## Background
Regional health services fit adults who have lost a hand with a powered one, worn on a forearm socket and worked by muscle signals. They buy by tender, and their own workshops look after the hands for years. They need a myoelectric prosthetic hand, here a left one of middle adult size, for housework, shopping, washing and office work.

## Goals
- Each finger and the thumb moves under its own power. The thumb works against the fingertips and against the side of the index finger.
- The empty hand closes in 1 s.
- It pinches and holds 0.5 kg, and carries a 12 kg bag in hooked fingers, without drawing current to hold.
- Fingers settle round uneven objects, and give and return when knocked from the side or from behind.
- The wearer can feel how hard the hand grips.
- A prosthetist adjusts it by radio.
- A workshop can exchange one digit and keep the rest.

## Constraints
- At most 200 mm from the wrist's coupling face to the longest fingertip, 95 mm across the knuckles, and 500 g.
- An accidental push of 50 N on one open digit does no lasting damage.
- It mates with the trade's quick-disconnect wrist: a plug 35.4 mm across and 10.4 mm long, with a six-pole coaxial socket for supply and four muscle signals.
- The battery in the forearm gives 7.4 V. The drives together are rated at 22 W.
- IP68. No cable shows. Outer surfaces suit skin contact to ISO 10993.
- 300 hands a year. This is a premium product: function and repair come before price.
- The maker is a medical device firm with machining, moulding, additive manufacture and electronics assembly. Its suppliers offer casting, sheet work, grinding, heat treatment, plating and catalogue parts.

The designer's answer:

## What a grip asks of a finger

1. **Pinch.** 0.5 kg weighs 4.9 N. Held between two pads at a friction of 0.6, it needs 4.9 / (2 × 0.6) = 4.1 N from each.
2. **Bag.** With the handle on the first phalanges, 120 N over four fingers is 30 N each, at most 49 mm from the knuckle: 1.5 N m.
3. **Accident.** 50 N on an open fingertip acts at the knuckle's gear with about 100 mm of lever, because the middle joint is linked to the knuckle (decision 7). That is 5 N m, and it sizes the gears and joints.

## Where six motors go

4. **One drive in each first phalanx, one in the thumb, and one across the palm to swing the thumb.** The alternative is six motors in the palm with tendons. Six 11.6 mm tubes side by side take 70 mm, which a 95 mm hand can hold. But they fill the palm, the tendons need retensioning, and no digit comes off as a unit. A drive inside its own digit can be unscrewed and unplugged.

5. **One drive pattern for all six axes.** A 10 mm motor with a 64:1 planetary head turns a worm, which walks round a fixed segment of 20:1. At 22,000 rpm the joint turns at 22,000 × 6 / 1280 = 103°/s. Bevel gears would waste less but need a brake to hold a bag. The worm's lead angle of 4.8° locks when friction exceeds about 0.075, so holding takes no current. The price is an efficiency of about 30%.

| Axis | Needed for the pinch | Drive, rated / peak |
|---|---|---|
| Finger knuckle, finger open | 4.1 N × 0.10 m = 0.41 N m | 0.42 / 1.0 N m |
| Thumb flexion | 4.1 N × 0.067 m = 0.27 N m | 0.42 / 1.0 N m |
| Thumb rotation | 4.9 N × 0.076 m = 0.37 N m | 0.42 / 1.0 N m |

   The rated figure is 1.5 mN m × 64 × 0.73 × 20 × 0.3. An open finger has little in hand at rated torque, so it grips on its short peak and then locks.

6. **Hardened steel gears.** The segment's pitch radius is 5 mm, so 5 N m puts 1,000 N on its teeth. The estimate for its keyway is 1,250 MPa, against about 1,500 for 420 steel at 50 HRC. Bronze, the usual wheel material, would fail. The worm is 420 at 54 HRC, hard-chromed so that the pair doesn't gall. The housing turns on two filled PEEK bushes: 1,000 N / cos 25° on 2 × 3 × 2.5 mm² is 74 MPa, against 150 allowed.

## Fingers that give

7. **Two bowed springs pull the middle joint round.** A motor of its own would add mass at the fingertip, and a stiff link wouldn't adapt. The bows are 0.8 mm spring strip, 1.3 mm wide. They run from the bracket to the fork and bend the joint from 30° to about 126° while the knuckle turns 90°. With the finger open they pass 3.4 mm from the knuckle axis and 4.4 mm from the middle axis. The middle axis lies 8 mm behind the knuckle's, so the lever at the gear is 49 cos 30° − 8 sin 30° + 33 × (1 + 3.4/4.4) = 97 mm. Under load the bows straighten, and the finger settles on the object. A push on the nail bends them onto ledges on the housing.

8. **Each finger rocks 7° sideways.** Its bracket turns on a 3 mm pin in an aluminium mount, against a rubber pad, and lands on metal shoulders. Grip loads thus pass through metal, while the rubber only returns the finger. The tenon that holds the mount against a push from the side is 8 mm long, and the mount has a low foot to cover it. At 6.4 mm it would bear only 40 N at the fingertip; its strength grows with the square of its length, to 40 × (8 / 6.4)² = 62 N.

9. **The thumb has two driven axes.** It rotates from 10° to 95° out of the palm's plane, and flexes from 40° to 100° above level. Metal stops on both brackets end the travel and give the encoders their zero.

## A palm that carries the load

10. **A milled 7075-T6 skeleton under thin nylon shells.** A load-bearing nylon palm would be simpler, but a bag puts hundreds of MPa into the palm's narrow sections. The rotation drive lies in a cradle that cuts through the skeleton's ribs. A 2.5 mm 7075 plate clamps it there, and two dowels make the plate a tie across the gap.

11. **Silicone outside.** Moulded covers grip, suit skin and stretch over the joints. The sleeves are 2.5% smaller than their seats and hold by their own tension; the caps and the back panel are bonded.

## Water, wires and radio

12. **Seal the drives and the board, and let the palm get wet.** A cover that moves with every digit can't be trusted as a seal. Each drive has a lip seal on its shaft and epoxy behind its motor. The board sits in a pocket under a silicone gasket squeezed by 22%. An O-ring squeezed by 25% guards the wrist coupling.

13. **Leads.** Each drive has five fine wires. Those of the fingers and thumb cross the knuckle beside the pin's end, where their length hardly changes. In the pocket's grommets every wire has its own bore. The supply runs in AWG22 wires through a slow 6.3 A fuse.

14. **Board.** Radio and status lamp look out through a polycarbonate window in the aluminium lid. Grip force is read from motor current, and a coin vibration motor tells it to the wearer.

## Making 300 a year

- **Skeleton, housings, brackets, forks, mounts, platform:** milled 7075-T6, anodised. Casting tools wouldn't pay, and casting alloys are weaker. The pocket's lid is milled from 6061-T6.
- **Worms and segments:** turned from 420, the segments also milled, then hardened and ground.
- **Pivot pins and screws, studs, guides, drive lids, cores, wrist adapter:** turned.
- **Palm plate, bow springs, gasket, pads:** laser cut. The plate's dowel holes are reamed together with the skeleton. The polycarbonate window is milled, as a laser would char its edge.
- **Shells, gear guards, segment covers:** printed in PA12, since they are small or doubly curved and lightly loaded.
- **Covers, fingertips, grommets:** moulded silicone. Sleeves need a mandrel and enough stretch to come off it.
- **Bought:** gearmotors, wrist plug and socket, bushes, seals, dowels, spring pins, screws, vibration motor.

## Assembly and service

1. Fit bushes, guides, worm, seal and gearmotor in each housing. Pour the epoxy and pin the lid into it while wet.
2. Join bracket, mount, pad and springs. Hang the fork, add segment and drive, and press in the knuckle pin and the fork's pivot pin.
3. Fit guard, cap, sleeve and fingertip.
4. Build the thumb on its platform, lay its rotation drive in the cradle, and clamp it with the plate.
5. Screw on the fingers, each with two M2 × 14 screws on a tenon that aims it.
6. Fit board and wrist, plug in the leads, seat the grommets and close the pocket.
7. Add the shells, draw on the palm cover, and bond the back panel.

For service, the cover and the shells come off, then the pocket's lid with the back panel still bonded to it. A finger then comes away with two screws and a plug; the thumb needs the plate off and two plugs pulled.

## Check against the brief

| Target | Verdict |
|---|---|
| 200 mm long | Met, about 182 mm |
| 95 mm across the knuckles | Met, about 85 mm, and about 91 with both outer fingers pushed apart |
| 500 g | Met by estimate, about 440 g, though over my own aim of 399 g; to be weighed |
| Separate power | Met, six drives |
| Thumb against fingertips and index side | Missed for ring and little finger: at 95° the thumb's tip stays 26 mm to the side of the ring finger's, and they would touch at about 16; to be tested for index and middle finger |
| Closes in 1 s | 90° / 103°/s = 0.87 s; to be tested with covers on |
| Pinch 0.5 kg | To be tested; the torque suffices by calculation |
| 12 kg bag | Missed: up to 430 MPa estimated beside the dowels, against a yield of 503. That is too near for a swinging bag that could fall on a foot: plate and rib must be strengthened there to the usual margin of 1.5, so at most 335 MPa, which may thicken the palm. How is still to be worked out, as a lead's port lies within 1.2 mm of the rib on each side, and the same draw strains a thicker plate more |
| Holds without current | To be tested under vibration |
| 50 N on an open digit | To be tested; sideways the tenon under each finger bears 62 N at the tip by calculation |
| Adapts, and gives when knocked | To be tested |
| Grip feedback, radio | Provided; to be tested on the arm |
| No visible cable | All leads run under the covers; to be checked at both ends of the thumb's swing |
| Wrist interface | Met, bought plug 35.4 mm across and 10.4 mm long, with the six-pole coaxial socket |
| Drives 22 W at 7.4 V | Met, 6 × 0.5 A × 7.4 V |
| IP68, ISO 10993 | To be tested; the buyer has yet to agree the depth and time for IP68 |
| Exchange of one digit | Met, after cover, shells and pocket lid are off |
| Cost | Not costed |
| Years of service | Not shown; the life of gears, bow springs and the leads at the knuckles is to be worked out and run on a rig |

**Weak spots, of which the first three stay open:**
- At peak the planetary head carries 3 mN m/A × 1.25 A × 64 × 0.73 = 175 mN m, above the usual rating for 10 mm heads. Its supplier must rate it for that, or the current limit must come down; its life also needs a rig test.
- There is no clutch, so shocks go into the teeth. What a fall puts on them has to be worked out before release.
- If a motor's bond lets go, the acetal lid behind it holds a full grip's 200 N, but not an accident's 1,000 N. Either the bond is proved for that load after long use in the wet, or the lid must be of metal, and with it the fingers' acetal pivot bushes, which pin it.
- A potted drive is exchanged whole.
- The plate's clamping depends on a draw of 0.06 ± 0.04 mm, gauged on every hand.
- Unloaded, the middle joints never open straighter than 30°.

**To the buyer:** The model that follows doesn't have the stronger plate and rib, and no hand should be released until they are worked out and, like the tenons, tested. Is a thumb that meets the index and middle fingertips enough? Reaching the other two would take a much wider swing, with a longer gear segment, a new palm cover and a thumb base laid out anew, as the present platform would strike the rotation drive before the thumb faced the little finger.

design.py (build123d, millimetres) builds the pieces and their assembly, and ends with product, the parts list, where each made piece names the folder of its shop programs. Its other words: bodies: what moves as one, the first standing still; joins: how the copies of a body hold; joints: a tree, each at 0 in the pose drawn; stops: copies that meet at the end of a range; loops: pins that close a linkage; couples: gears, screws, belts and cables; order: each copy with the way it comes from, and how far; show: about six seconds of the product at work; stands: false if it is held, hung or bolted down; mounted: what a wall, door or bench holds; bends: pressed aside as the other moves; part_of: the larger machine; carries: the load of its use; yearly: how many are made in a year; spec: the ratings, loads, sizes and flows of such a product; drives: what moves each axis; tools: tool points with their payload; harnesses: wires and cables with their ends, holds and runs, cut to length; tolerances: datums, sizes and fits that matter, by piece. Part 1 of 3:

FILE: design.py
"""Myoelectric left hand: six worm drives of one pattern on an aluminium skeleton, under silicone covers.

A drive's pieces use its own frame: X is the knuckle axis, Z runs along the straight digit, +Y is the side it closes to.
The palm's pieces use the hand's frame: Z from the wrist to the fingers, X toward the thumb, +Y out of the palm.
"""
import math
from bisect import bisect
from functools import cache
from itertools import accumulate

from build123d import *


# Axes
FINGERS = {  # knuckle (x, y, z), fan angle, tip size
    "index": ((25.2, 1, 98.1), 4, "medium"),
    "middle": ((3.7, 0, 101.3), -3.5, "long"),
    "ring": ((-17, 0, 95.6), -11.2, "medium"),
    "little": ((-35.8, 2, 86.9), -19.3, "short"),
}
PHALANX, REST_BEND, KNUCKLE_TRAVEL = 49, 30, 90
TIP_LENGTH = {"long": 36, "medium": 32.5, "short": 24.5}
SWING_AXIS, SWING_POSE, SWING_RANGE = (23, 9, 41), 30, (10, 95)  # thumb rotation, from the palm's plane
THUMB_Z, THUMB_OFFSET, THUMB_POSE, THUMB_RANGE = 37.5, 3.5, 86, (40, 100)  # thumb flexion, up from level

# Worm gear, 20:1, self-locking
MODULE, TEETH, WORM_PITCH_D, PRESSURE, BACKLASH = 0.5, 20, 6, 25, 0.08  # the backlash comes off the worm, and its hard chrome takes up 0.02
CENTRES = (MODULE * TEETH + WORM_PITCH_D) / 2
LEAD, LEAD_ANGLE = math.pi * MODULE, math.degrees(math.atan(MODULE / WORM_PITCH_D))
WORM_D, WORM_ROOT_D = WORM_PITCH_D + 2 * MODULE, WORM_PITCH_D - 2.4 * MODULE
DEDENDUM, FLANK_SLOPE = (WORM_PITCH_D - WORM_ROOT_D) / 2, math.tan(math.radians(PRESSURE))
WORM_ROOT_GAP = LEAD / 2 + BACKLASH - 2 * DEDENDUM * FLANK_SLOPE
WORM_HALF, JOURNAL_D, JOURNAL_ENDS = 3.2, 3.46, (-4.6, 5.2)
SEGMENT_D, SEGMENT_W, SEGMENT_FOOT, SEGMENT_FRONT = MODULE * (TEETH + 2), 3.8, -5.1, 3.5
# 1 N m is 200 N on a tooth: 1000 MPa along its line of contact (700 where two share it), and with the notches 235 MPa in its root and 250 in the keyway.
# 50 N on an open fingertip, 5 N m, is 1250 MPa against 1500 of the hardened steel
ROOT_R, RIM_R = 0.17, WORM_PITCH_D / 2 + DEDENDUM  # a grinding worm of the worm's size and form, with a round rim, rolls through the gaps
GAPS, SEGMENT_END, END_FLOOR = [(k + 0.5) * 360 / TEETH for k in range(4, 11)], 1.7, 3.9  # a step beside each end tooth lets the worm pass
KEYWAY_W, KEYWAY_FLOOR, SEGMENT_FILLET = 3.2, -3.3, 0.5
TONGUE_W, TONGUE_TOP, TONGUE_PLAY, PLINTH_HALF, PLINTH_TOP = 2.7, KEYWAY_FLOOR - SEGMENT_FILLET, 0.02, 2, SEGMENT_FOOT - 0.15
GUIDE_BORE, GUIDE_FACE, REAR_SEAT_D, REAR_SEAT_Z, PRESS = 3.5, 3.25, 5, -4.8, 0.02
SEAL_D, SEAL_W, SEAL_Z = 5, 2, 5.6

# Gearmotor: 10 mm motor, 64:1 planetary head and encoder
MOTOR_D, MOTOR_Z, GEARHEAD_L, MOTOR_L, ENCODER_L = 10, 7.8, 16.6, 17, 2.1
MOTOR_END = MOTOR_Z + GEARHEAD_L + MOTOR_L + ENCODER_L
SHAFT_D, SHAFT_FLAT, SHAFT_L, TERMINAL_L, CARRIER_Z = 2, 0.8, 10, 1.8, (10.8, 11.8)

# Drive housing
TUBE_R, TUBE_START, TUBE_END, KEEL_Y, KEEL_HALF, FACET_Y = 5.8, 6.4, 52.5, -0.9, 1.8, -2.1
NECK_R, HEEL_Z, HEEL_R, CHEEK_R = 4.5, -5.7, 3, 4.2
CHEEK_SLANT = (CHEEK_R, 2.6), (1.5, TUBE_START)
BORE_FLOOR, CHAMBER_D, CHAMBER_FLOOR = 7.2, 7.5, -3.5
SLOT_HALF, SLOT_FLOOR, SLOT_TOP, SLOT_R = 2.05, -4.9, 5.8, 1.6
CHANNEL, CHANNEL_D, CHANNEL_END = (-3.55, -3.45), 2.5, 24.5  # way of the leads beside the motor
WINDOW_Z, WINDOW_X, WINDOW_Y = (15, 26.5), -2.2, -4.8  # where they leave it
IN_CHANNEL, BUNDLE_D, POTTED_Z, LEAD_OUT_Z = (-3.7, -3.27), 1.7, 23.6, 23.2  # the potting covers the seams of the motor
PIN_D, PIN_L, BUSH_D, BUSH_L = 3, 12, 4, 2.5
PIN_SEAT_D = PIN_D - PRESS  # reamed H7, it is 0.012 to 0.028 tight on an m6 pin: two ears hold it with 390 N or more
LID_D, LID_FLANGE_D, LID_START, LID_TOP = 9.92, 11.4, 45.8, 53.4  # potting fills up to the lid, whatever the motor's length
THUMB_CORE_END, CHAMFER, LOCK_PIN_L, KEY_PIN_L = 67, 0.3, 12, 16

# Bracket
BASE_TOP, BASE_BOTTOM, BASE_Y = -6, -8.2, (-10.5, 9)
EAR_X, EAR_R, POST_X, POST_R = (4.6, 5.8), 3.3, (6.9, 8.3), 2.2
BASE_SCREWS_Y, CORNER_R = (-7.5, 6), 1.6
HORN_Y, STOP_X, STOP_Y, STOP_TOP, STOP_RUN = (-2.2, -4.4), 3.35, (3, 6.2), -2.2, (0.8, 7)  # the thumb's end stops
M2, M2_CLEAR, M2_SINK = 2, 2.2, 4.5

# Second phalanx (its origin is the middle joint) and bow springs
ANCHOR, CRANK = (-3.4, 5.3), (1.8, 5.6)  # the springs' studs (y, z) on bracket and fork: 110 N a spring at most, at full torque
# Pulled with 110 N, a bow bears 930 MPa and the fingertip yields by 6 to 8 degrees; 50 N on the open fingertip's pad is 190 N and 1210 MPa
SPRING_X, SPRING_T, SPRING_W, BOW, EYE_D, EYE_BORE, EYE_BLEND = 6.43, 0.8, 1.3, 3.3, 3.6, 2, 2
STUD_D, STUD_L, STUD_SHANK, STUD_SINK = 1.96, 0.95, 1.6, 2.1  # riveted flush; the head shows on the fork's cheek
STUD_HEAD_D, STUD_HEAD_H, HEAD_ROOM_D, HEAD_ROOM_X = 2.8, 0.45, 4, 5.3  # the bracket's studs have a head, and the tube's flanks a recess for it
# A push on the nail bends each bow onto a ledge of the housing, after 11 degrees at most; it then springs back from 50 N on the fingertip (170 N, 1400 MPa)
LEDGE_X, LEDGE_Y, LEDGE_T, LEDGE_Z = POST_X[0], -9, 0.6, (21, 35)
FORK_HALF, FORK_INNER, FORK_PAD, FORK_EYE_R, FORK_THROAT, FORK_END, FORK_DEPTH = POST_X[1], POST_X[0], 5.95, 3.3, 8.1, 11.5, 5
FORK_SCOOP = (6.2, 10.6)  # a slope on its back runs up to a gable between the two facets
FORK_STOP = 131  # the bend at which the fork's bevel lies on the housing
PIVOT_BORE, PIVOT_D, PIVOT_HEAD_D, PIVOT_HEAD_H, PIVOT_L, PIVOT_THREAD, PIVOT_TAPPED = 3, 2.98, 4.8, 1, 15, 4, 5
PIVOT_SEAT_D, PIVOT_SEAT_L, BUSH_PROUD = 3.03, 1.3, 0.1  # the pin is tight in one eye, and the bushes keep the fork off the housing
SPIGOT_D, SPIGOT_END, CORE_D, CORE_SHORT, CROSS_PIN_D, CROSS_PIN_L, CROSS_PIN_Z = 3.5, 17, 5, 2.5, 1, 10, 15
SOCKET_END = SPIGOT_END + 0.8
LOBE_REACH, LOBE_W, LOBE_DEPTH, RELIEF_W, RELIEF_D = 0.9, 1, 0.6, 1, 1.5  # thread relief, and a recess as wide as the smallest cutter

# Finger mount: the bracket rocks sideways on a pin, against a rubber pad, between two shoulders
SPREAD, SPREAD_Z, SPREAD_PIN_L, ROCKER_R, ROCKER_PLAY = 7, -13.6, 16, 3, 0.1
MOUNT_HALF, MOUNT_SEAT, MOUNT_GRIP, MOUNT_SCREW_X, MOUNT_SCREW_Z = 5.8, (-25.6, -17), 10.4, 3, -21
MOUNT_HEEL, MOUNT_FOOT_T, MOUNT_CORNER = -24, 4, 1.5  # past the heel only a low foot goes on, over the tenon's end
TENON_W, TENON_H, TENON_Z, TENON_PLAY = 2, 1.5, (-25.4, -17.4), 0.02  # it aims the finger within 0.2 degrees, and bears 62 N sideways on the tip
MORTISE_END, MORTISE_DEPTH = TENON_Z[1] + 1, TENON_H + 0.2
PAD_W, PAD_L, PAD_T, PAD_SEAT, PAD_SLOT = 8, 10, 3, 2.6, 9

# Thumb platform: (across, height) about the rotation axis
PLATFORM_T = 3
THUMB_REACH = PLATFORM_T - 2 * BASE_BOTTOM
THUMB_DROP = THUMB_Z - SWING_AXIS[2]
PLATFORM = [(-10.6, -8.3, 2), (-4.6, -14.1, 2), (11.8, -14.1, 4), (11.8, 3, 3), (5, 8.3, 3), (-10.6, 8.3, 2)]
PLATFORM_WAY, PLATFORM_WAY_D, PLATFORM_SLIT = (-3.5, -7), 3, 2  # the lead is laid in through the slit

# Skeleton and electronics
BACK_Y = SWING_AXIS[1] - CENTRES - TUBE_R
PLATE_Y, PLATE_DRAW = SWING_AXIS[1] + KEEL_Y, 0.06  # the screws draw the plate down by this much, and clamp the drive; gauged to +-0.04 at assembly
RIB_TOP = PLATE_Y - PLATE_DRAW
CRADLE_Z = (SWING_AXIS[2] - TUBE_R - 0.02, SWING_AXIS[2] + TUBE_R + 0.02)  # the rotation drive lies here
KEY_X, KEY_SLOT, LUG_X, LUG_T = SWING_AXIS[0] - PHALANX, BUSH_D, -30.4, 4  # and its key pin is sprung into this slot
FLOOR_Y, BOARD_Y, PRONG_Y, RIM_Y, CROSS_RIB_Y = -6.2, -8, -8.8, -12.5, -1.7
BOX_HALF, BOX_Z, BOX_WALL, BOX_R, BOSS, LID_SCREW_IN = 21.5, (26.5, 72), 2, 3, 3.3, 2.6
LID_SCREWS = [(x, z) for x in (LID_SCREW_IN - BOX_HALF, BOX_HALF - LID_SCREW_IN) for z in (BOX_Z[0] + LID_SCREW_IN, BOX_Z[1] - LID_SCREW_IN)]
BOARD_W, BOARD_H, BOARD_T, BOARD_Z, BOARD_SCREW_X = 38, 26, 1, 50, 16.3
FLOOR_END = BOARD_Z + BOARD_H / 2 + 0.5  # past the board the pocket's floor is thicker, and leads the fingers' load into the long rib
RIBS, RIB_W = {-19.5: (30, 63), 5: (25, 71.5)}, 4  # x of each rib, and its run in z
PLATE_INNER_Z, PLATE_OUTER_Z = (32.5, 50), (29, 53.5)
PLATE_SCREWS = [(x, z) for x, pair in zip(RIBS, (PLATE_INNER_Z, PLATE_OUTER_Z)) for z in pair]
# Two dowels make the plate the long rib's tie across the cradle; that rib's screws stand outside them, so that the pull passes no screw hole
PLATE_DOWELS, DOWEL_D, DOWEL_L, DOWEL_DEPTH, DOWEL_HOLE = [(max(RIBS), z) for z in PLATE_INNER_Z], 2, 8, 5, 5.5
DOWEL_SEAT_D = DOWEL_D + 0.02  # the reamer passes plate and rib together, and retaining compound keeps the dowels in the rib
CRADLE_R, FOOT_FILLET = 3, 2
PLATE_T, PLATE_EDGE, TIE_EDGE, SCREW_HOLE_D, TAP_DEPTH = 2.5, 3.5, 3.2, 2.4, 5.5
POCKET_LID_T, LID_PAD, GASKET_T, GASKET_SEAT = 2.4, 4.1, 1, 0.78  # the lid lands on a pad in each corner, with the gasket squeezed by 22%
LID_Y = RIM_Y - POCKET_LID_T
PANE_X, PANE_W, PANE_H, PANE_T, PANE_LEDGE, PANE_PLAY = -3, 27, 17, 1.5, 1.5, 0.3
SOCKETS_X = {"little": -13.5, "ring": -4.5, "middle": 4.5, "index": 13.5, "swing": -14, "signal": -5.4, "supply": 4, "thumb": 14}
# Each lead comes with bare ends: it is threaded through its housing and, wire by wire, through its grommet, and only then gets its plug.
# The fingers' grommets lie in notches under the gasket; the others' plugs pass slots in the floor
TOP_PORTS, NOTCH_W, NOTCH_Y = {"little": -11.8, "ring": -4.5, "middle": 4.5, "index": 11.8}, 4, -10.9
LOW_PORTS, LOW_PORT_Z = {"swing": (-12, 7.6, 3.6), "wrist": (-2.25, 9.2, 4.4), "thumb": (12, 7.6, 3.6)}, 31.5  # x, length and width
FOOT_BORE, WRIST_BUNDLE_D, GROMMET_SQUEEZE, GROMMET_FLANGE = 8, 2.5, 0.2, 0.6
FINE_BORE, SUPPLY_BORE, BORE_CIRCLE = 0.5, 0.9, 1.9  # each wire has a bore of its own, 22% under its 0.64 or 1.15
DRIVE_BORES = [(tuple(at.position)[:2], FINE_BORE) for at in PolarLocations(BORE_CIRCLE / 2, 5, -90)]
WRIST_BORES = [*[((0.9, y), SUPPLY_BORE) for y in (-0.8, 0.8)], *[((x, y), FINE_BORE) for x in (-1.6, -0.45) for y in (-0.6, 0.6)]]
LAMP, LAMP_SPOT_D, LAMP_SKIN = (6.7, -3.2), 4, 0.7
VIBRATOR, VIBRATOR_D, VIBRATOR_T = (9.2, 1.9), 8, 2.7  # lamp and vibration motor stand on the board

# Two shells give the palm its shape under the cover
SHELL_WALL, SHELL_START, SHELL_PARTING, SHELL_PLAY = 1.2, 27, -4, 0.2
PALM_SHELL_ENDS, BACK_SHELL_ENDS = (-25, -18, -18, -27), (-11, -11, -11, -11)  # along each finger
PALM_SHELL_SCREWS, BACK_SHELL_SCREWS = list(zip(RIBS, (59, 66))), [(-26.3, 56), (24.6, 71.2)]
SHELL_POST_D, SHELL_WELL_D, SHELL_FLOOR, SHELL_WEB_Z, THUMB_BAY = 6.2, 4.4, 1.2, (36, 46.5), (6, 52.3)
LIP_W, LIP_Y, LIP_Z = 1.4, -11, (28, 66)  # the cover's open edges hook between the back shell and the board's box

# Wrist
PLUG_D, PLUG_TOP, CROWN_H, BALLS, BALL_D, BALL_Z, BALL_CIRCLE = 35.4, 10.4, 1.8, 20, 3, 6.7, 33.8  # quick-disconnect wrist
CROWN_LUGS, CROWN_LUG, BALL_NOTCH_D, BALL_NOTCH_Z = 10, (1.2, 4.5, 1), 1.8, 8.2  # lugs of the plug key the crown; each ball's window has a notch
PLUG_BORE, PLUG_WEB_Z, COAX_D, COAX_TOP = 27, 7.5, 12, 13
FLANGE_D, FLANGE_TOP, NECK_D = 43.5, 12, 28
FOOT_Z, PILOT_L, COLLAR_LIP, WRIST_POTTING_T = (18.5, 25.5), 1.5, 0.95, 3.5
RING_BORE, RING_CORD, GLAND_W, GLAND_DEPTH = 14, 1, 1.5, 0.75  # face groove in the foot for an O-ring 14 x 1, between the wet palm and the coupling
WRIST_SCREWS, WRIST_SCREW_D, WRIST_HOLE_D = [(-10.5, -2), (10.5, -2), (-5, 9.5), (5, 9.5)], 2.5, 2.9
COLLAR_D, COLLAR_TOP_D, COLLAR_Z, COLLAR_WALL = 55, 45, (11.1, 15, 21.4), 2.2

# Covers. Rows: z, half width, y of the back, y of the palm side, fullness of each (2 an ellipse, 6 nearly square), widest line
SLEEVE = [(13.8, 8.8, -15.2, 5, 2.8, 4.5, -5), (19, 8.45, -15.1, 4.8, 2.8, 4.5, -5), (25, 7.95, -15.2, 3.6, 2.7, 4.5, -5.3),
          (29, 7.85, -15.5, 2.3, 2.6, 4.5, -5.5), (32.5, 8.05, -15.7, 1.2, 2.6, 4.5, -5.7), (35.5, 8.35, -15.7, 2.1, 2.6, 5, -6),
          (41.5, 8.65, -15.3, 1, 2.6, 4, -6.5), (46, 8.2, -15, 0.5, 2.8, 4, -7), (52.5, 7, -15, -0.2, 3.2, 4, -7.8),
          (55, 5.6, -14.3, -1.8, 3.2, 3, -8.2), (56.3, 3.9, -12.8, -4.6, 3, 2.6, -8.6), (56.8, 1.8, -10.8, -7, 2.5, 2.5, -9)]
SLEEVE_MOUTH = [(4, 34.4), (-1.2, 36.9, 2), (-8.2, 44.2, 3), (-11.5, 45.3, 3), (-17, 52.3)]  # (y, z) of the edge that the fork closes on; it flares into the tongue
THUMB = [(11.5, 9.5, -15, 5, 3.8, 2.2, -0.5), (17, 9.35, -15, 4, 3.7, 2, -1), (24.5, 8.7, -15.3, 0.6, 3.6, 1.7, -3.2),
         (33, 8.7, -15.9, 0, 3.3, 1.6, -4.9), (39, 9.2, -16.6, 0, 3.1, 1.6, -5.8), (44, 9.6, -17.2, 0, 3, 1.7, -6.4),
         (51, 9.6, -15.6, 0.4, 2.8, 2.4, -6.6), (57, 8.8, -14, 0.3, 2.5, 2.8, -6.6), (62.5, 7.3, -11.8, -1.4, 2.1, 3, -6.6),
         (66, 5.8, -10.5, -3.2, 2, 2.8, -6.8), (68.7, 3.8, -9.5, -5.3, 2, 2.5, -7.4), (70, 1.5, -8.7, -7.3, 2, 2.2, -8)]  # its widest line is a crease
THUMB_HEEL = [(0, 9.3, -14.1, -0.9, 2.3, 8, -4.6), (3.8, 9.4, -14.3, -0.9, 2.45, 8, -4.7), (7.7, 9.5, -14.7, -0.9, 2.8, 8, -4.9),
              (11.5, 9.5, -15, -0.9, 3.2, 8, -5)]
THUMB_HEEL_TURNS = range(64, 0, -4)  # its first row, swung round the knuckle
STRETCH, BOOT_BEAD = 0.025, 0.55  # the share by which a cover is smaller than what it is pulled on; the boot's bead
THUMB_RIBS, THUMB_RIB_Z, THUMB_RIB_PITCH, THUMB_RIB_DEPTH = 11, 48.5, 1.75, 0.6
NAIL_L, CAP_R, CAP_END, GUARD_R, GUARD_LIP = 12.3, 6.7, 10, (5.8, 6.7), 52
APRON_HALF, APRON_Y, APRON_Z = 4.8, 0.2, 8
# Boot rows: distance from the rotation axis, both sides, bottom, top, fullness below and above, widest line
BOOT = [(2, -12.2, 13.4, -18.8, 9.4, 3.6, 6, -4), (9, -11.9, 14, -19, 9.4, 3.4, 6, -4), (14, -10.3, 14.2, -19, 9.4, 3.2, 6, -3.8),
        (19.5, -8.3, 14.3, -18.9, 11, 3.2, 5, -3.5), (25, -7.3, 14.2, -17.9, 10.9, 3.1, 4, -3.5), (29.5, -6.7, 13.7, -15.4, 8.4, 2.8, 3, -3.5),
        (32.7, -4.6, 11.6, -11.8, 4.6, 2.5, 2.4, -3.5), (34.3, -1, 8, -7.8, 1, 2.2, 2.2, -3.5), (34.9, 1.7, 5.3, -5.1, -1.8, 2, 2, -3.5)]
BOOT_MOUTH = [(10.5, 12), (11.6, 8), (20.5, 3.4, 12), (30, -5.6, 4), (30.4, -22)]
BOOT_ROOM_R, BOOT_ROOM_HALF = 14.4, 9.7
# Palm rows: z, x of both edges, y of the back and of the palm, widest line
PALM = [(21.8, -21, 21, -15.5, 15, -1), (22.4, -23.6, 23.6, -17.4, 16.8, -1.5), (23.4, -25.3, 25.4, -18.5, 17.8, -2),
        (26, -27.6, 27.8, -19.6, 18.8, -3), (32, -31.3, 30.2, -20.2, 19.3, -3), (38, -33.9, 31.3, -20.3, 18.6, -3),
        (47, -36.8, 32.3, -20.2, 16.2, -3), (58, -39.9, 32.4, -19.8, 13.8, -3), (70, -42.8, 32.8, -19, 13.2, -3),
        (82, -45.6, 33.5, -17.8, 13.2, -3), (91, -47.9, 34.2, -17, 12.6, -3), (100, -50.3, 34.9, -16.5, 12, -3),
        (117, -55.8, 35.9, -16.4, 11, -3)]
PALM_WALL, COLLAR_HALF, COLLAR_Y, COLLAR_END = 1.7, 9.2, (-16.4, 10.8), 12.8
WEBS_Z = (103.2, 102.2, 95)
PANEL, PANEL_Y, SEAM_W = [(16.4, 20), (26, 74.3, 20.5)], -8, 0.25

FROM_BASE = (Align.CENTER, Align.CENTER, Align.MIN)
SIDES = (-1, 1)
ACROSS = {s: Rot(0, s * 90, 0) for s in SIDES}  # +Z to +X or -X


# Sketches and features that several pieces use
def side(x):
    """The plane at x, drawn in (y, z); it extrudes toward +X."""
    return Plane.YZ.offset(x)


def front(y):
    """The plane at y, drawn in (x, z); it extrudes toward -Y."""
    return Plane.XZ.offset(-y)


def level(z):
    return Plane.XY.offset(z)


def outline(plane, corners):
    """A sketch on that plane: a polygon of corners (u, v), or (u, v, radius) where they are rounded."""
    points, ends, arcs = [Vector(c[0], c[1]) for c in corners], [], []
    for before, p, after, corner in zip(points[-1:] + points, points, points[1:] + points, corners):
        if len(corner) < 3 or not corner[2]:
            ends.append((p, p))
            continue
        a, b = (before - p).normalized(), (after - p).normalized()
        half = math.acos(a.dot(b)) / 2
        ends.append((p + a * corner[2] / math.tan(half), p + b * corner[2] / math.tan(half)))
        arcs.append(Edge.make_three_point_arc(ends[-1][0], p + (a + b).normalized() * corner[2] * (1 / math.sin(half) - 1), ends[-1][1]))
    with BuildSketch(plane) as sketch:
        make_face([*arcs, *(Edge.make_line(a[1], b[0]) for a, b in zip(ends, ends[1:] + ends))])
    return sketch.sketch


def both_sides(corners):
    return [*corners, *[(-c[0], *c[1:]) for c in reversed(corners)]]


def oblong(plane, u, v, radius=0):
    return outline(plane, [(u[0], v[0], radius), (u[1], v[0], radius), (u[1], v[1], radius), (u[0], v[1], radius)])


def disc(plane, centre, d):
    with BuildSketch(plane) as sketch:
        with Locations(centre):
            Circle(d / 2)
    return sketch.sketch


def cut(sketch, amount, both=False):
    extrude(sketch, amount, both=both, mode=Mode.SUBTRACT)


def turned(corners, mode=Mode.ADD):
    """A body of revolution about Z, from corners (radius, z)."""
    revolve(outline(Plane.XZ, corners), Axis.Z, mode=mode)


def flexed(point, angle):
    """A point (y, z), turned toward the palm."""
    c, s = math.cos(math.radians(angle)), math.sin(math.radians(angle))
    return point[0] * c + point[1] * s, point[1] * c - point[0] * s


def even(rows, count):
    """Rows at even steps, on curves that pass through the given ones and never overshoot them."""
    steps = [math.hypot(b[0] - a[0], max(abs(v - u) for u, v in zip(a[1:4], b[1:4]))) for a, b in zip(rows, rows[1:])]
    rates = [[(v - u) / h for u, v in zip(a, b)] for a, b, h in zip(rows, rows[1:], steps)]
    slopes = [rates[0], *([2 * p * q / (p + q) if p * q > 0 else 0 for p, q in zip(a, b)] for a, b in zip(rates, rates[1:])), rates[-1]]
    run, out = [0, *accumulate(steps)], []
    for i in range(count):
        s = i * run[-1] / (count - 1)
        k = min(bisect(run, s), len(steps)) - 1
        t, h = (s - run[k]) / steps[k], steps[k]
        out.append([(1 + 2 * t) * (1 - t) ** 2 * a + t * (1 - t) ** 2 * h * p + t * t * (3 - 2 * t) * b + t * t * (t - 1) * h * q
                    for a, b, p, q in zip(rows[k], rows[k + 1], slopes[k], slopes[k + 1])])
    return out


def between(rows, z, column):
    k = min(max(bisect([r[0] for r in rows], z), 1), len(rows) - 1)
    a, b = rows[k - 1], rows[k]
    return a[column] + (b[column] - a[column]) * (z - a[0]) / (b[0] - a[0])


def ring_through(points):
    return Wire([Edge.make_spline([Vector(p) for p in points], periodic=True, parameters=list(range(len(points) + 1)))])


def section(z, x0, x1, y0, y1, n0, n1, mid, count=28):
    """A rounded section at z, as full as n0 toward y0 and as n1 toward y1."""
    fine = []
    for k in range(721):
        c, s = math.cos(k * math.pi / 360), math.sin(k * math.pi / 360)
        n, y = (n1, y1) if c > 0 else (n0, y0)
        fine.append(((x0 + x1) / 2 + (x1 - x0) / 2 * math.copysign(abs(s) ** (2 / n), s), mid + (y - mid) * abs(c) ** (2 / n)))
    run = [(s, *p) for s, p in zip([0, *accumulate(map(math.dist, fine, fine[1:]))], fine)]
    spots = [run[-1][0] * ((k + 2) % count) / count for k in range(count)]
    return ring_through([(between(run, s, 1), between(run, s, 2), z) for s in spots])


def body(rows, count=24):
    """A smooth solid along Z through rows; those of seven sizes are symmetric about X = 0."""
    return Solid.make_loft([section(*(r if len(r) == 8 else (r[0], -r[1], *r[1:]))) for r in even(rows, count)])


def dome_section(z, radius, to_y):
    """Round on the back of the drive, with straight sides as far as to_y."""
    with BuildSketch(level(z)) as sketch:
        with BuildLine():
            ThreePointArc((-radius, -CENTRES), (0, -CENTRES - radius), (radius, -CENTRES))
            Polyline((radius, -CENTRES), (radius, to_y), (-radius, to_y), (-radius, -CENTRES))
        make_face()
    return sketch.sketch


def tube_section(z, tight=0):
    """The housing's tube: a round back, flat sides and three facets on the palm side."""
    with BuildSketch(level(z)) as sketch:
        with BuildLine():
            ThreePointArc((-TUBE_R, -CENTRES), (0, -CENTRES - TUBE_R), (TUBE_R, -CENTRES))
            Polyline(*both_sides([(TUBE_R, -CENTRES), (TUBE_R, FACET_Y), (KEEL_HALF, KEEL_Y)]))
        make_face()
        fillet([v for v in sketch.vertices() if abs(v.Y - FACET_Y) < 0.01], 1.8)
        if tight:
            offset(amount=-tight)
    return sketch.sketch


def ledge_section(z):
    """A ledge on each flank, whose back runs into the tube's round on a tangent."""
    drop = -CENTRES - LEDGE_Y + LEDGE_T
    turn = math.atan2(drop, LEDGE_X) + math.acos(TUBE_R / math.hypot(drop, LEDGE_X))
    return outline(level(z), both_sides([(TUBE_R * math.cos(turn), -CENTRES - TUBE_R * math.sin(turn)), (LEDGE_X, LEDGE_Y - LEDGE_T), (LEDGE_X, LEDGE_Y),
                                         (TUBE_R, LEDGE_Y), (TUBE_R, -CENTRES)]))


# Places
KNUCKLE = {name: Pos(at) * Rot(0, fan, 0) for name, (at, fan, _) in FINGERS.items()}
CARRIAGE = Pos(SWING_AXIS) * Rot(0, 0, SWING_POSE) * Plane.YZ.location  # X across, Y up, Z away from the rotation axis
BRACKET = {**KNUCKLE, "thumb": CARRIAGE * Pos(THUMB_OFFSET, THUMB_DROP, THUMB_REACH),
           "swing": CARRIAGE * Plane((0, 0, 0), x_dir=(0, 1, 0), z_dir=(0, 0, -1)).location}
HOUSING = {**KNUCKLE, "thumb": BRACKET["thumb"] * Rot(-THUMB_POSE, 0, 0), "swing": BRACKET["swing"] * Rot(-SWING_POSE, 0, 0)}
ON_AXIS = {name: at * Pos(0, -CENTRES, 0) for name, at in HOUSING.items()}
ROTOR = {name: at * Rot(0, 0, TEETH * {"thumb": THUMB_POSE, "swing": SWING_POSE}.get(name, 0)) for name, at in ON_AXIS.items()}
MIDDLE = {name: at * Pos(0, -CENTRES, PHALANX) * Rot(-REST_BEND, 0, 0) for name, at in KNUCKLE.items()}
FLIP, TO_BACK, TO_PALM = Rot(180, 0, 0), Plane.XZ.location, Rot(-90, 0, 0)
BOARD = Pos(0, BOARD_Y, BOARD_Z) * TO_BACK
PORT = {**{name: Pos(x, NOTCH_Y, BOX_Z[1]) * FLIP for name, x in TOP_PORTS.items()},  # each lead runs along +Z toward the board
        **{name: Pos(x, BACK_Y, LOW_PORT_Z) * TO_BACK for name, (x, *_) in LOW_PORTS.items()},
        "platform": CARRIAGE * Pos(*PLATFORM_WAY, PLATFORM_T - BASE_BOTTOM) * FLIP}
CRANK_AT_REST = tuple(a + b for a, b in zip((-CENTRES, PHALANX), flexed(CRANK, REST_BEND)))
SPRING_SPAN = math.dist(ANCHOR, CRANK_AT_REST)
SPRING_LEAN = math.degrees(math.atan2(CRANK_AT_REST[0] - ANCHOR[0], CRANK_AT_REST[1] - ANCHOR[1]))


def spot(place, x=0, y=0, z=0):
    return list((place * Pos(x, y, z)).position)


def way(place, x=0, y=0, z=0):
    return list((place * Pos(x, y, z)).position - place.position)


# The drive
def neck_profile(x):
    back = -CENTRES - NECK_R
    return outline(side(x), [(back, TUBE_START), (back, HEEL_Z, HEEL_R), (-3.5, HEEL_Z, 2), (CHEEK_R, -3.3, 4), (*CHEEK_SLANT[0], 4), CHEEK_SLANT[1]])


SEGMENT_SLOT = oblong(front(SLOT_FLOOR), (-SLOT_HALF, SLOT_HALF), (2 * HEEL_Z, SLOT_TOP - 0.4), SLOT_R)
SEGMENT_SLOT_END = oblong(level(SLOT_TOP), (-SLOT_HALF, SLOT_HALF), (SLOT_FLOOR + 0.2, 2 * CHEEK_R), SLOT_R)
LEAD_WINDOW = oblong(side(WINDOW_X), (WINDOW_Y, CHEEK_R), WINDOW_Z, SLOT_R)
BORES = ((MOTOR_D, BORE_FLOOR), (CHAMBER_D, CHAMBER_FLOOR), (REAR_SEAT_D, REAR_SEAT_Z))


def make_housing():
    with BuildPart() as part:
        extrude(neck_profile(-TUBE_R), 2 * TUBE_R)
        extrude(dome_section(HEEL_Z, NECK_R, 2 * CHEEK_R), TUBE_START - HEEL_Z, mode=Mode.INTERSECT)
        extrude(tube_section(TUBE_START), TUBE_END - TUBE_START)
        extrude(ledge_section(LEDGE_Z[0]), LEDGE_Z[1] - LEDGE_Z[0])
        for s in SIDES:
            cut(disc(side(s * HEAD_ROOM_X), ANCHOR, HEAD_ROOM_D), s * (TUBE_R - HEAD_ROOM_X))
        for d, floor in BORES:
            cut(disc(level(floor), (0, -CENTRES), d), TUBE_END - floor)
        chamfer(part.edges().filter_by(GeomType.CIRCLE).filter_by(lambda e: abs(e.radius - MOTOR_D / 2) < 0.01).sort_by(Axis.Z)[-1], CHAMFER)
        cut(disc(level(TUBE_END), CHANNEL, CHANNEL_D), CHANNEL_END - TUBE_END)
        cut(SEGMENT_SLOT, -3 * CHEEK_R)
        cut(SEGMENT_SLOT_END, HEEL_Z - SLOT_TOP)
        cut(LEAD_WINDOW, -TUBE_R)
        cut(disc(side(0), (0, 0), BUSH_D), TUBE_R, both=True)
        cut(disc(side(0), (-CENTRES, PHALANX), BUSH_D), TUBE_R, both=True)
    return part.part


def ear_profile(x):
    return outline(side(x), both_sides([(EAR_R, BASE_TOP), (EAR_R, EAR_R, EAR_R - 0.1)]))


def horn_profile(x, angle):
    """An ear drawn out to a horn, on which the tube's shoulder lies at that angle."""
    return outline(side(x), [(EAR_R, BASE_TOP), (EAR_R, 2, 3), *[flexed((y, TUBE_START), angle) for y in HORN_Y], (-EAR_R, 2), (-EAR_R, BASE_TOP)])


POST_Y, POST_TOP = (ANCHOR[0] - POST_R, ANCHOR[0] + POST_R), ANCHOR[1] + POST_R
MOUNT_Y, ROCKERS_Y = BACK_Y + MOUNT_GRIP / 2, (BACK_Y - ROCKER_PLAY, BACK_Y + MOUNT_GRIP + ROCKER_PLAY + BUSH_L)


def post_profile(x):
    return outline(side(x), [(POST_Y[0], BASE_TOP), (POST_Y[1], BASE_TOP), *[(y, POST_TOP, POST_R - 0.1) for y in POST_Y[::-1]]])


def rocker_profile(y):
    return outline(front(y), both_sides([(ROCKER_R, SPREAD_Z - ROCKER_R, ROCKER_R - 0.1), (ROCKER_R, BASE_BOTTOM)]))


def bracket(edge, ear):
    """A base with that edge, two ears, and the tongue that the segment straddles."""
    with BuildPart() as part:
        extrude(outline(level(BASE_BOTTOM), both_sides([(5, BASE_Y[0], 1), *edge, (2.6, BASE_Y[1], 2)])), BASE_TOP - BASE_BOTTOM)
        for half, top in ((PLINTH_HALF, PLINTH_TOP), ((KEYWAY_W - TONGUE_PLAY) / 2, TONGUE_TOP)):
            extrude(oblong(level(BASE_TOP), (-TONGUE_W / 2, TONGUE_W / 2), (-half, half)), top - BASE_TOP)
        for s in SIDES:
            extrude(ear(s * EAR_X[0]), s * (EAR_X[1] - EAR_X[0]))
    return part.part


def stop_face(angle):
    """The plane of the cheeks' slanted faces at that angle."""
    low, high = (Vector(0, *flexed(corner, angle)) for corner in CHEEK_SLANT)
    return Plane(low, x_dir=(1, 0, 0), z_dir=Vector(1, 0, 0).cross(high - low))


def stop_bracket(travel):
    """Horns end its drive's travel one way and two blocks the other; the drive finds its zero on them."""
    with BuildPart() as part:
        add(bracket([(EAR_X[1], POST_Y[0]), (EAR_X[1], STOP_Y[1] + 1, 2)], lambda x: horn_profile(x, travel[0])))
        for s in SIDES:
            with BuildSketch(level(BASE_TOP)):
                add(oblong(Plane.XY, sorted((s * STOP_X, s * EAR_X[1])), STOP_Y))
                add(disc(Plane.XY, (s * (EAR_X[0] - CORNER_R), STOP_Y[0]), 2 * CORNER_R), mode=Mode.SUBTRACT)
            extrude(amount=STOP_TOP - BASE_TOP)
        cut(oblong(stop_face(travel[1]), (-EAR_X[0], EAR_X[0]), STOP_RUN), 2)
        cut(disc(side(0), (0, 0), PIN_SEAT_D), EAR_X[1], both=True)
        with Locations(*[(0, y, BASE_TOP) for y in BASE_SCREWS_Y]):
            CounterSinkHole(M2_CLEAR / 2, M2_SINK / 2, counter_sink_angle=90)
    return part.part


def make_thumb_bracket():
    return stop_bracket(THUMB_RANGE)


def make_swing_bracket():
    return stop_bracket(SWING_RANGE)


def stud_shank():
    """As it is riveted, along Z from the middle of the finger."""
    r, sink = STUD_SHANK / 2, STUD_SINK / 2
    return [(r, POST_X[0]), (r, POST_X[1] + r - sink), (sink, POST_X[1])]


def stud_journal():
    r, end = STUD_D / 2, POST_X[0] - STUD_L
    return [(r - 0.1, end), (r, end + 0.1), (r, POST_X[0])]


def make_spring_stud():
    with BuildPart() as part:
        turned([(0, POST_X[0] - STUD_L), *stud_journal(), *stud_shank(), (0, POST_X[1])])
    return part.part


def anchor_journal():
    r, head, under = STUD_D / 2, STUD_HEAD_D / 2, POST_X[0] - STUD_L
    return [(head, under - STUD_HEAD_H), (head, under), (r, under), (r, POST_X[0])]


def make_anchor_stud():
    """It goes through the spring's eye before it is riveted, so the eye is captive between head and post."""
    journal = anchor_journal()
    with BuildPart() as part:
        turned([(0, journal[0][1]), *journal, *stud_shank(), (0, POST_X[1])])
    return part.part


def studs(at):
    return [Pos(0, *at) * ACROSS[s] for s in SIDES]


def make_finger_bracket():
    """A post for a bow spring is tied to each ear, and two rockers straddle the mount."""
    wings = [(POST_X[1], POST_Y[0]), (POST_X[1], POST_Y[1]), (EAR_X[1], POST_Y[1], CORNER_R)]
    tie = [(EAR_X[0], POST_Y[0]), *wings, (EAR_X[1], 1), (EAR_X[0], 1)]
    stud = make_spring_stud()
    with BuildPart() as part:
        add(bracket([*wings, (EAR_X[1], 4.5, 2)], ear_profile))
        for s in SIDES:
            extrude(post_profile(s * POST_X[0]), s * (POST_X[1] - POST_X[0]))
            extrude(outline(level(BASE_TOP), [(s * x, *rest) for x, *rest in tie]), EAR_R - BASE_TOP)
        cut(oblong(side(0), (0, EAR_R), (0, EAR_R)) - ear_profile(0), POST_X[0], both=True)
        for y in ROCKERS_Y:
            extrude(rocker_profile(y), BUSH_L)
            cut(disc(front(y), (0, SPREAD_Z), BUSH_D), BUSH_L)
        cut(disc(side(0), (0, 0), PIN_SEAT_D), POST_X[1], both=True)
        add([at * stud for at in studs(ANCHOR)], mode=Mode.SUBTRACT)
    return part.part


def worm_blank():
    j, r = JOURNAL_D / 2, WORM_D / 2
    a, b = JOURNAL_ENDS
    return [(j - 0.2, a), (j, a + 0.2), (j, -WORM_HALF), (r - 0.8, -WORM_HALF), (r, 0.45 - WORM_HALF),
            (r, WORM_HALF - 0.45), (r - 0.8, WORM_HALF), (j, WORM_HALF), (j, b - 0.2), (j - 0.2, b)]


def d_section(z, play=0.0):
    with BuildSketch(level(z)) as sketch:
        Circle(SHAFT_D / 2 + play)
        with Locations((SHAFT_FLAT + play + 1, 0)):
            Rectangle(2, 2, mode=Mode.SUBTRACT)
    return sketch.sketch


def make_worm():
    root, out = WORM_ROOT_D / 2, WORM_D / 2 + 0.1
    wide = WORM_ROOT_GAP / 2 + (out - root) * FLANK_SLOPE
    with BuildPart() as groove:
        with BuildLine() as turn:
            Helix(LEAD, LEAD, WORM_PITCH_D / 2)
        sweep(outline(Plane.XZ, [(root, -WORM_ROOT_GAP / 2), (out, -wide), (out, wide), (root, WORM_ROOT_GAP / 2)]), turn.line, is_frenet=True)
    with BuildPart() as part:
        turned([(0, JOURNAL_ENDS[0]), *worm_blank(), (0, JOURNAL_ENDS[1])])
        for k in range(-3, 3):
            add(Pos(0, 0, (k - 0.25) * LEAD) * groove.part, mode=Mode.SUBTRACT)
        cut(d_section(0, 0.02), 2 * WORM_HALF, both=True)  # slides on the shaft's flat
    return part.part


def wheel_rim(sign, turn):
    """On the rounded edge of the grinding worm, where its skin has turned so far from the rim: (radius, place along its axis)."""
    centre, turn = RIM_R - ROOT_R, math.radians(turn)
    land = LEAD / 4 - (centre - WORM_PITCH_D / 2) * FLANK_SLOPE - ROOT_R / math.cos(math.radians(PRESSURE))
    return centre + ROOT_R * math.cos(turn), sign * (land + ROOT_R * math.sin(turn))


def wheel_flank(sign, radius):
    return radius, sign * (LEAD / 4 - (radius - WORM_PITCH_D / 2) * FLANK_SLOPE)


def meshing(point, turn, z):
    """The point of the segment that this point of the thread touches, in the plane at z."""
    (radius, along), pitch_r, rise, turn = point, MODULE * TEETH / 2, LEAD / math.tau, math.radians(turn)
    reach = math.sqrt(radius ** 2 - z ** 2)
    x, y = CENTRES - reach, along + rise * math.asin(z / radius)
    dx, dy = math.sin(turn) * radius / reach, math.cos(turn) + math.sin(turn) * rise * z / (radius * reach)
    touch = (pitch_r - x) * dx / dy  # there its normal runs through the pitch point
    return Vector(x, touch, z).rotate(Axis.Z, math.degrees((y - touch) / pitch_r))


def gap_section(z):
    """A tooth gap as the thread sweeps it: two flanks that the worm touches along a line, and a round root."""
    steep = 90 - PRESSURE
    low, high = wheel_rim(1, steep)[0], math.hypot(CENTRES - SEGMENT_D / 2, z)
    left, right = ([meshing(wheel_flank(s, low + (high - low) * k / 6), s * steep, z) for k in range(7)] for s in SIDES)
    root = [meshing(wheel_rim(s, steep * part), s * steep * part, z) for s in SIDES for part in (0.15, 0.45, 0.7, 0.88, 1)[::s]]
    return Wire([Edge.make_spline(left[::-1], parameters=list(range(7))), Edge.make_spline(root, parameters=list(range(10))),
                 Edge.make_spline(right, parameters=list(range(7))), Edge.make_line(right[-1], left[-1])])


def last_gap(pitches):
    """The roll ends where the digit is straight, half a pitch short of the last gap, which keeps the form of the turn so far short of it."""
    flanks = [(*wheel_flank(s, r), ROOT_R * (r == RIM_R)) for s in SIDES for r in (RIM_R, WORM_ROOT_D / 2)[::s]]
    turn = Solid.revolve(outline(level(0), flanks).face(), 360, Axis.Y)
    return Rot(0, 0, GAPS[-1] - pitches * 360 / TEETH) * Pos(CENTRES, pitches * LEAD, 0) * Rot(-LEAD_ANGLE, 0, 0) * turn


def make_segment():
    gap, far = Solid.make_loft([gap_section((SEGMENT_W / 2 + 0.1) * k / 4) for k in range(-4, 5)]), SEGMENT_D
    with BuildPart() as part:
        Cylinder(SEGMENT_D / 2, SEGMENT_W)
        for angle in GAPS[:-1]:
            add(Rot(0, 0, angle) * gap, mode=Mode.SUBTRACT)
        for pitches in (0.5, 1):
            add(last_gap(pitches), mode=Mode.SUBTRACT)
        cut(oblong(level(0), (-far, -END_FLOOR), (-far, -SEGMENT_END), SEGMENT_FILLET), SEGMENT_W, both=True)
        cut(oblong(level(0), (SEGMENT_END, far), (END_FLOOR, far), SEGMENT_FILLET), SEGMENT_W, both=True)
        cut(oblong(level(0), (-far, far), (-far, SEGMENT_FOOT)), SEGMENT_W, both=True)
        cut(oblong(level(0), (-KEYWAY_W / 2, KEYWAY_W / 2), (-far, KEYWAY_FLOOR), SEGMENT_FILLET), SEGMENT_W, both=True)  # keys it, and leaves its height to the pin
        cut(oblong(level(0), (SEGMENT_FRONT, far), (-far, far)), SEGMENT_W, both=True)  # the worm never comes here
        Hole(PIN_D / 2)
    return part.part


def rear_guide_profile():
    r = (REAR_SEAT_D + PRESS) / 2
    return [(r - 0.2, REAR_SEAT_Z), (r, REAR_SEAT_Z + 0.5), (r, -GUIDE_FACE)]


def make_rear_guide():
    with BuildPart() as part:
        turned([(GUIDE_BORE / 2, REAR_SEAT_Z), *rear_guide_profile(), (GUIDE_BORE / 2, -GUIDE_FACE)])
    return part.part


def front_guide_profile():
    """The grip's thrust, 200 N, goes through its flange into the gearmotor's bonded case, which potting and pinned lid back."""
    r, flange = (CHAMBER_D + PRESS) / 2, MOTOR_D / 2 - 0.2
    return [(2.7, GUIDE_FACE), (r, GUIDE_FACE + 1.3), (r, BORE_FLOOR), (flange, BORE_FLOOR), (flange, MOTOR_Z)]


def make_front_guide():
    with BuildPart() as part:
        turned([(GUIDE_BORE / 2, GUIDE_FACE), *front_guide_profile(), (SEAL_D / 2, MOTOR_Z), (SEAL_D / 2, SEAL_Z), (GUIDE_BORE / 2, SEAL_Z)])
    return part.part


def lid_profile(nose=False):
    """The plug that is pinned into the wet potting; the thumb's runs on as the core of its tip."""
    r, flange = LID_D / 2, LID_FLANGE_D / 2
    plug = [(r - CHAMFER, LID_START), (r, LID_START + CHAMFER), (r, TUBE_END), (flange, TUBE_END), (flange, LID_TOP - 0.4), (flange - 0.4, LID_TOP)]
    return plug + [(4.2, LID_TOP), (2.4, THUMB_CORE_END - 5), (0.9, THUMB_CORE_END)] * nose


def make_lid(nose=False):
    profile = lid_profile(nose)
    with BuildPart() as part:
        turned([(0, LID_START), *profile, (0, profile[-1][1])])
        cut(disc(side(0), (0, PHALANX), BUSH_D), TUBE_R, both=True)
    return part.part


def make_thumb_core():
    return make_lid(nose=True)


def make_gear_guard():
    """A hood between the housing's cheeks that keeps cloth and skin off the segment."""
    inner, outer = GUARD_R
    with BuildPart() as part:
        extrude(disc(side(0), (0, 0), 2 * outer), 3.2, both=True)
        extrude(outline(side(0), [(0, 0), flexed((0, 10), GUARD_LIP), (10, 10), (KEEL_Y + 1, 10)]), 4, both=True, mode=Mode.INTERSECT)
        extrude(outline(side(0), [(KEEL_Y, TUBE_START), (4, 4.5), (4.2, 5.2), (APRON_Y, 9.5), (KEEL_Y, 9.5)]), 3.2, both=True)
        extrude(oblong(level(APRON_Z), (-APRON_HALF, APRON_HALF), (FACET_Y, APRON_Y)), SLEEVE[0][0] - 0.2 - APRON_Z)  # reaches the sleeve
        cut(neck_profile(0), 4, both=True)
        cut(tube_section(TUBE_START), TUBE_END)
        cut(disc(side(0), (0, 0), 2 * inner), SLOT_HALF + 0.15, both=True)
    return part.part

def make_segment_cover():
    """The smooth front of the knuckle, over which the gear guard passes."""
    with BuildPart() as part:
        extrude(disc(side(0), (0, 0), SEGMENT_D), SLOT_HALF - 0.3, both=True)
        extrude(oblong(side(0), (SEGMENT_FRONT, SEGMENT_D), (-3.6, 3.6)), SLOT_HALF, both=True, mode=Mode.INTERSECT)
    return part.part


# The finger
FORK_PROFILE = outline(side(0), [(-FORK_EYE_R, -FORK_EYE_R, 3.2), (FORK_EYE_R - 0.5, -FORK_EYE_R, 3.2), (FORK_DEPTH, FORK_END),
                                 (-FORK_DEPTH, FORK_END), (-FORK_DEPTH, FORK_SCOOP[1], 1.5), (-FORK_EYE_R, FORK_SCOOP[0], 6)])
FORK_PLAN = outline(front(0), both_sides([(FORK_HALF, -5), (FORK_HALF, FORK_THROAT + 0.6, 5), (FORK_HALF - 1, FORK_END)]))
FORK_FACETS = outline(level(0), both_sides([(3.5, -FORK_DEPTH, 6), (FORK_HALF, -FORK_EYE_R + 0.4), (FORK_HALF, 2 * FORK_DEPTH)]))
FORK_MOUTH = outline(front(0), both_sides([(FORK_PAD, -7), (FORK_PAD, 2.2), (FORK_INNER - 0.15, 2.9, 1.1), (FORK_INNER - 0.15, FORK_THROAT, 3.8)]))
FORK_RECESSES = [oblong(front(1.95), (-FORK_INNER, FORK_INNER), (-5, 4)),  # the springs pass under the pads
                 oblong(front(-0.3), (-FORK_INNER, FORK_INNER), (2, FORK_THROAT + 0.4), 1.1)]  # room for their eyes
BEVEL_OFFSET, BEVEL_RUN, BEVEL_HALF = CENTRES + KEEL_Y, (-16, -3), FORK_PAD + 0.1
HEAD_SEAT_X, HEAD_SEAT_D, SPIGOT_PLAY = PIVOT_L / 2, PIVOT_HEAD_D + 0.2, 0.04


def make_fork():
    stud = make_spring_stud()
    with BuildPart() as part:
        extrude(FORK_PROFILE, FORK_HALF, both=True)
        extrude(FORK_PLAN, 2 * FORK_DEPTH, both=True, mode=Mode.INTERSECT)
        extrude(FORK_FACETS, FORK_END, both=True, mode=Mode.INTERSECT)
        cut(FORK_MOUTH, 2 * FORK_DEPTH, both=True)
        for recess in FORK_RECESSES:
            cut(recess, -FORK_DEPTH)
        cut(Rot(FORK_STOP, 0, 0) * oblong(side(0), (0, BEVEL_OFFSET), BEVEL_RUN), BEVEL_HALF, both=True)
        r = (SPIGOT_D - SPIGOT_PLAY) / 2
        turned([(0, FORK_END), (r, FORK_END), (r, SPIGOT_END - CHAMFER), (r - CHAMFER, SPIGOT_END), (0, SPIGOT_END)])
        for centre, d in (((0, 0), PIVOT_BORE), ((0, CROSS_PIN_Z), CROSS_PIN_D)):
            cut(disc(side(0), centre, d), FORK_HALF, both=True)
        add([at * stud for at in studs(CRANK)], mode=Mode.SUBTRACT)
        for s in SIDES:
            cut(disc(side(s * HEAD_SEAT_X), (0, 0), HEAD_SEAT_D), s * 2)
    return part.part


def pivot_profile(shank):
    """A shank under the flat head that pin and screw share."""
    head = PIVOT_HEAD_D / 2
    return [*[(d / 2, z) for d, z in shank], (head, 0), (head, PIVOT_HEAD_H - CHAMFER), (head - CHAMFER, PIVOT_HEAD_H)]


PIVOT_PIN = pivot_profile([(PIVOT_D - 0.3, -PIVOT_L), (PIVOT_D, 0.3 - PIVOT_L), (PIVOT_D, -PIVOT_SEAT_L - 0.2), (PIVOT_SEAT_D, -PIVOT_SEAT_L), (PIVOT_SEAT_D, 0)])
PIVOT_SCREW = pivot_profile([(M2 - 0.5, -PIVOT_THREAD), (M2, 0.25 - PIVOT_THREAD), (M2, 0)])


def headed(profile):
    with BuildPart() as part:
        turned([(0, profile[0][1]), *profile, (0, PIVOT_HEAD_H)])
        with BuildSketch(level(PIVOT_HEAD_H)):
            with PolarLocations(LOBE_REACH / 2, 3):
                SlotCenterToCenter(LOBE_REACH, LOBE_W)
        extrude(amount=-LOBE_DEPTH, mode=Mode.SUBTRACT)
    return part.part


def make_pivot_pin():
    """It turns with the fork, in two bushes that also pin the lid."""
    with BuildPart() as part:
        add(headed(PIVOT_PIN))
        cut(disc(level(-PIVOT_L), (0, 0), M2), PIVOT_TAPPED)
    return part.part


def make_pivot_screw():
    with BuildPart() as part:
        add(headed(PIVOT_SCREW))
        revolve(oblong(Plane.XZ, (RELIEF_D / 2, M2), (-RELIEF_W, 0)), Axis.Z, mode=Mode.SUBTRACT)
    return part.part


def make_bow_spring(bore=EYE_BORE):
    """A bow of strip with a closed eye at each end; a stud's head keeps one on the bracket, and the housing's flank the other on the fork."""
    eyes = [(s * SPRING_SPAN / 2, 0) for s in SIDES]
    with BuildPart() as part:
        with BuildSketch() as sketch:
            SlotArc(Edge.make_three_point_arc(eyes[0], (0, BOW), eyes[1]), SPRING_W)
            with Locations(*eyes):
                Circle(EYE_D / 2)
            fillet([v for edge in sketch.edges().sort_by(SortBy.LENGTH)[-2:] for v in edge.vertices()], EYE_BLEND)
        extrude(amount=SPRING_T)
        with Locations(*eyes):
            Hole(bore / 2)
    return part.part


def core_profile(size):
    r, end = CORE_D / 2, TIP_LENGTH[size] - CORE_SHORT
    return [(r, FORK_END), (r, end - 3.5), (r - 1, end)]


def core_socket():
    with BuildPart() as part:
        extrude(disc(level(FORK_END), (0, 0), SPIGOT_D), SOCKET_END - FORK_END)
    return part.part


def tip_core(size):
    with BuildPart() as part:
        add(tip_room(size))
        add(core_socket(), mode=Mode.SUBTRACT)
        cut(disc(side(0), (0, CROSS_PIN_Z), CROSS_PIN_D), CORE_D, both=True)
    return part.part


@cache
def tip_skin(size):
    end = TIP_LENGTH[size]
    waist = [(FORK_END + 3.5, 6.85, -4.9, 4.6, 3.2, 2.7, -0.3)] * (size != "short")
    rows = [(FORK_END, 7.3, -5, 5.2, 3.4, 3.4, 0), *waist, (end - 10, 6.7, -4.7, 5.7, 3.2, 2.6, -0.6), (end - 6.5, 6.1, -4.3, 5.8, 3.2, 2.4, -0.8),
            (end - 3.5, 5.3, -3.8, 4.9, 3.4, 2.3, -1), (end - 1.2, 4.3, -3.2, 2.8, 3.4, 2.2, -1.3), (end, 2.2, -2.6, -0.4, 3, 2.2, -1.6)]
    relief = CENTRES + KEEL_Y + 0.1
    with BuildPart() as part:
        add(body(rows, 16))
        cut(outline(side(0), [(-6, end - NAIL_L - 0.8), (-3.9, end - NAIL_L + 0.6, 1.2), (-2.1, end + 1), (-6, end + 1)]), 9, both=True)  # nail
        cut(outline(side(0), [(-1.5, end + 1), (-1.2, end - 0.9, 0.3), (2.2, end - 1.3, 2), (7, end - 7.2), (7, end + 1)]), 9, both=True)  # its edge, and the pad
        cut(outline(side(0), [flexed(p, -FORK_STOP) for p in ((relief - 0.5, -8), (relief - 0.1, -22), (0, -22), (0, -8))]), 9, both=True)
        cut(disc(side(0), (0, CROSS_PIN_Z), CROSS_PIN_D), 9, both=True)
    return part.part


def tip_room(size):
    profile = core_profile(size)
    with BuildPart() as part:
        turned([(0, FORK_END), *profile, (0, profile[-1][1])])
    return part.part


def hollowed(skin, room):
    with BuildPart() as part:
        add(skin)
        add(room, mode=Mode.SUBTRACT)
    return part.part


def make_long_tip():
    return hollowed(tip_skin("long"), tip_room("long"))


def make_medium_tip():
    return hollowed(tip_skin("medium"), tip_room("medium"))


def make_short_tip():
    return hollowed(tip_skin("short"), tip_room("short"))


def make_long_core():
    return tip_core("long")


def make_medium_core():
    return tip_core("medium")


def make_short_core():
    return tip_core("short")


@cache
def sleeve_skin():
    with BuildPart() as part:
        add(body(SLEEVE, 30))
        for s in SIDES:  # a tongue stays between the fork's cheeks
            cut(outline(side(s * (TUBE_R - 0.2)), [*SLEEVE_MOUTH, (-17, 60), (4, 60)]), s * 5)
        cut(outline(side(0), [*SLEEVE_MOUTH[:2], (-4.7, 40.55), (-4.7, LID_TOP), (-3.4, LID_TOP + 0.4), (-3.4, 60), (4, 60)]), TUBE_R, both=True)
        cut(outline(side(0), [(-16, 52.9), (-11.6, 56.5, 6), (-6, 57.3), (-16, 57.3)]), TUBE_R, both=True)  # facet on the tongue's end
        for s in SIDES:
            cut(disc(side(s * 7.2), (1.5, 18), 1), s * 3)  # a blind hole that holds nothing
    return part.part


def lead_room(z):
    """Room under a sleeve for the leads, from the housing's window to the knuckle."""
    return outline(front(-1), [(-3, z), (-7.6, z), (-7.6, 16), (-6.4, 23), (-3, 23)])


def sleeve_room():
    start = SLEEVE[0][0] - 1
    with BuildPart() as part:
        extrude(tube_section(start, STRETCH * TUBE_R), LID_TOP - start)
        extrude(oblong(level(start), (-7.05, 7.05), (-9.4, -2.9), 0.4), 46.5 - start)  # the springs swing here
        extrude(ledge_section(start), LEDGE_Z[1] - start)
        extrude(lead_room(start), 3)
    return part.part


def make_sleeve():
    return hollowed(sleeve_skin(), sleeve_room())


def neck_room():
    with BuildPart() as part:
        extrude(neck_profile(-TUBE_R), 2 * TUBE_R)
        extrude(dome_section(HEEL_Z, NECK_R, 2 * CHEEK_R), TUBE_START - HEEL_Z, mode=Mode.INTERSECT)
        extrude(dome_section(TUBE_START, TUBE_R, 2 * CHEEK_R), 10)
    return part.part


def knuckle_cap_skin():
    with BuildPart() as part:
        hood = dome_section(0, CAP_R, 1 - CENTRES)
        extrude(hood, CAP_END)
        revolve(hood, Axis.X, 45)
        cut(oblong(side(0), (-CENTRES - 0.5, 0), (-15, 15)), 8, both=True)
        cut(oblong(side(0), (-20, 0), (-15, HEEL_Z + 0.4)), 8, both=True)
    return part.part


def make_knuckle_cap():
    return hollowed(knuckle_cap_skin(), neck_room())


def mount_outline():
    """The bracket's base lies flat on one of its two slopes at each end of the spread."""
    tilt = math.radians(SPREAD)
    slope = [(x, SPREAD_Z + (BASE_BOTTOM - SPREAD_Z) / math.cos(tilt) - x * math.tan(tilt)) for x in (MOUNT_HALF, PAD_W / 2)]
    return outline(front(BACK_Y), both_sides([(MOUNT_HALF - MOUNT_CORNER, MOUNT_HEEL), (MOUNT_HALF, MOUNT_HEEL + MOUNT_CORNER), *slope]))


MORTISE = oblong(front(BACK_Y), (-TENON_W / 2, TENON_W / 2), (MOUNT_SEAT[0] - 10, MORTISE_END), 0.8)
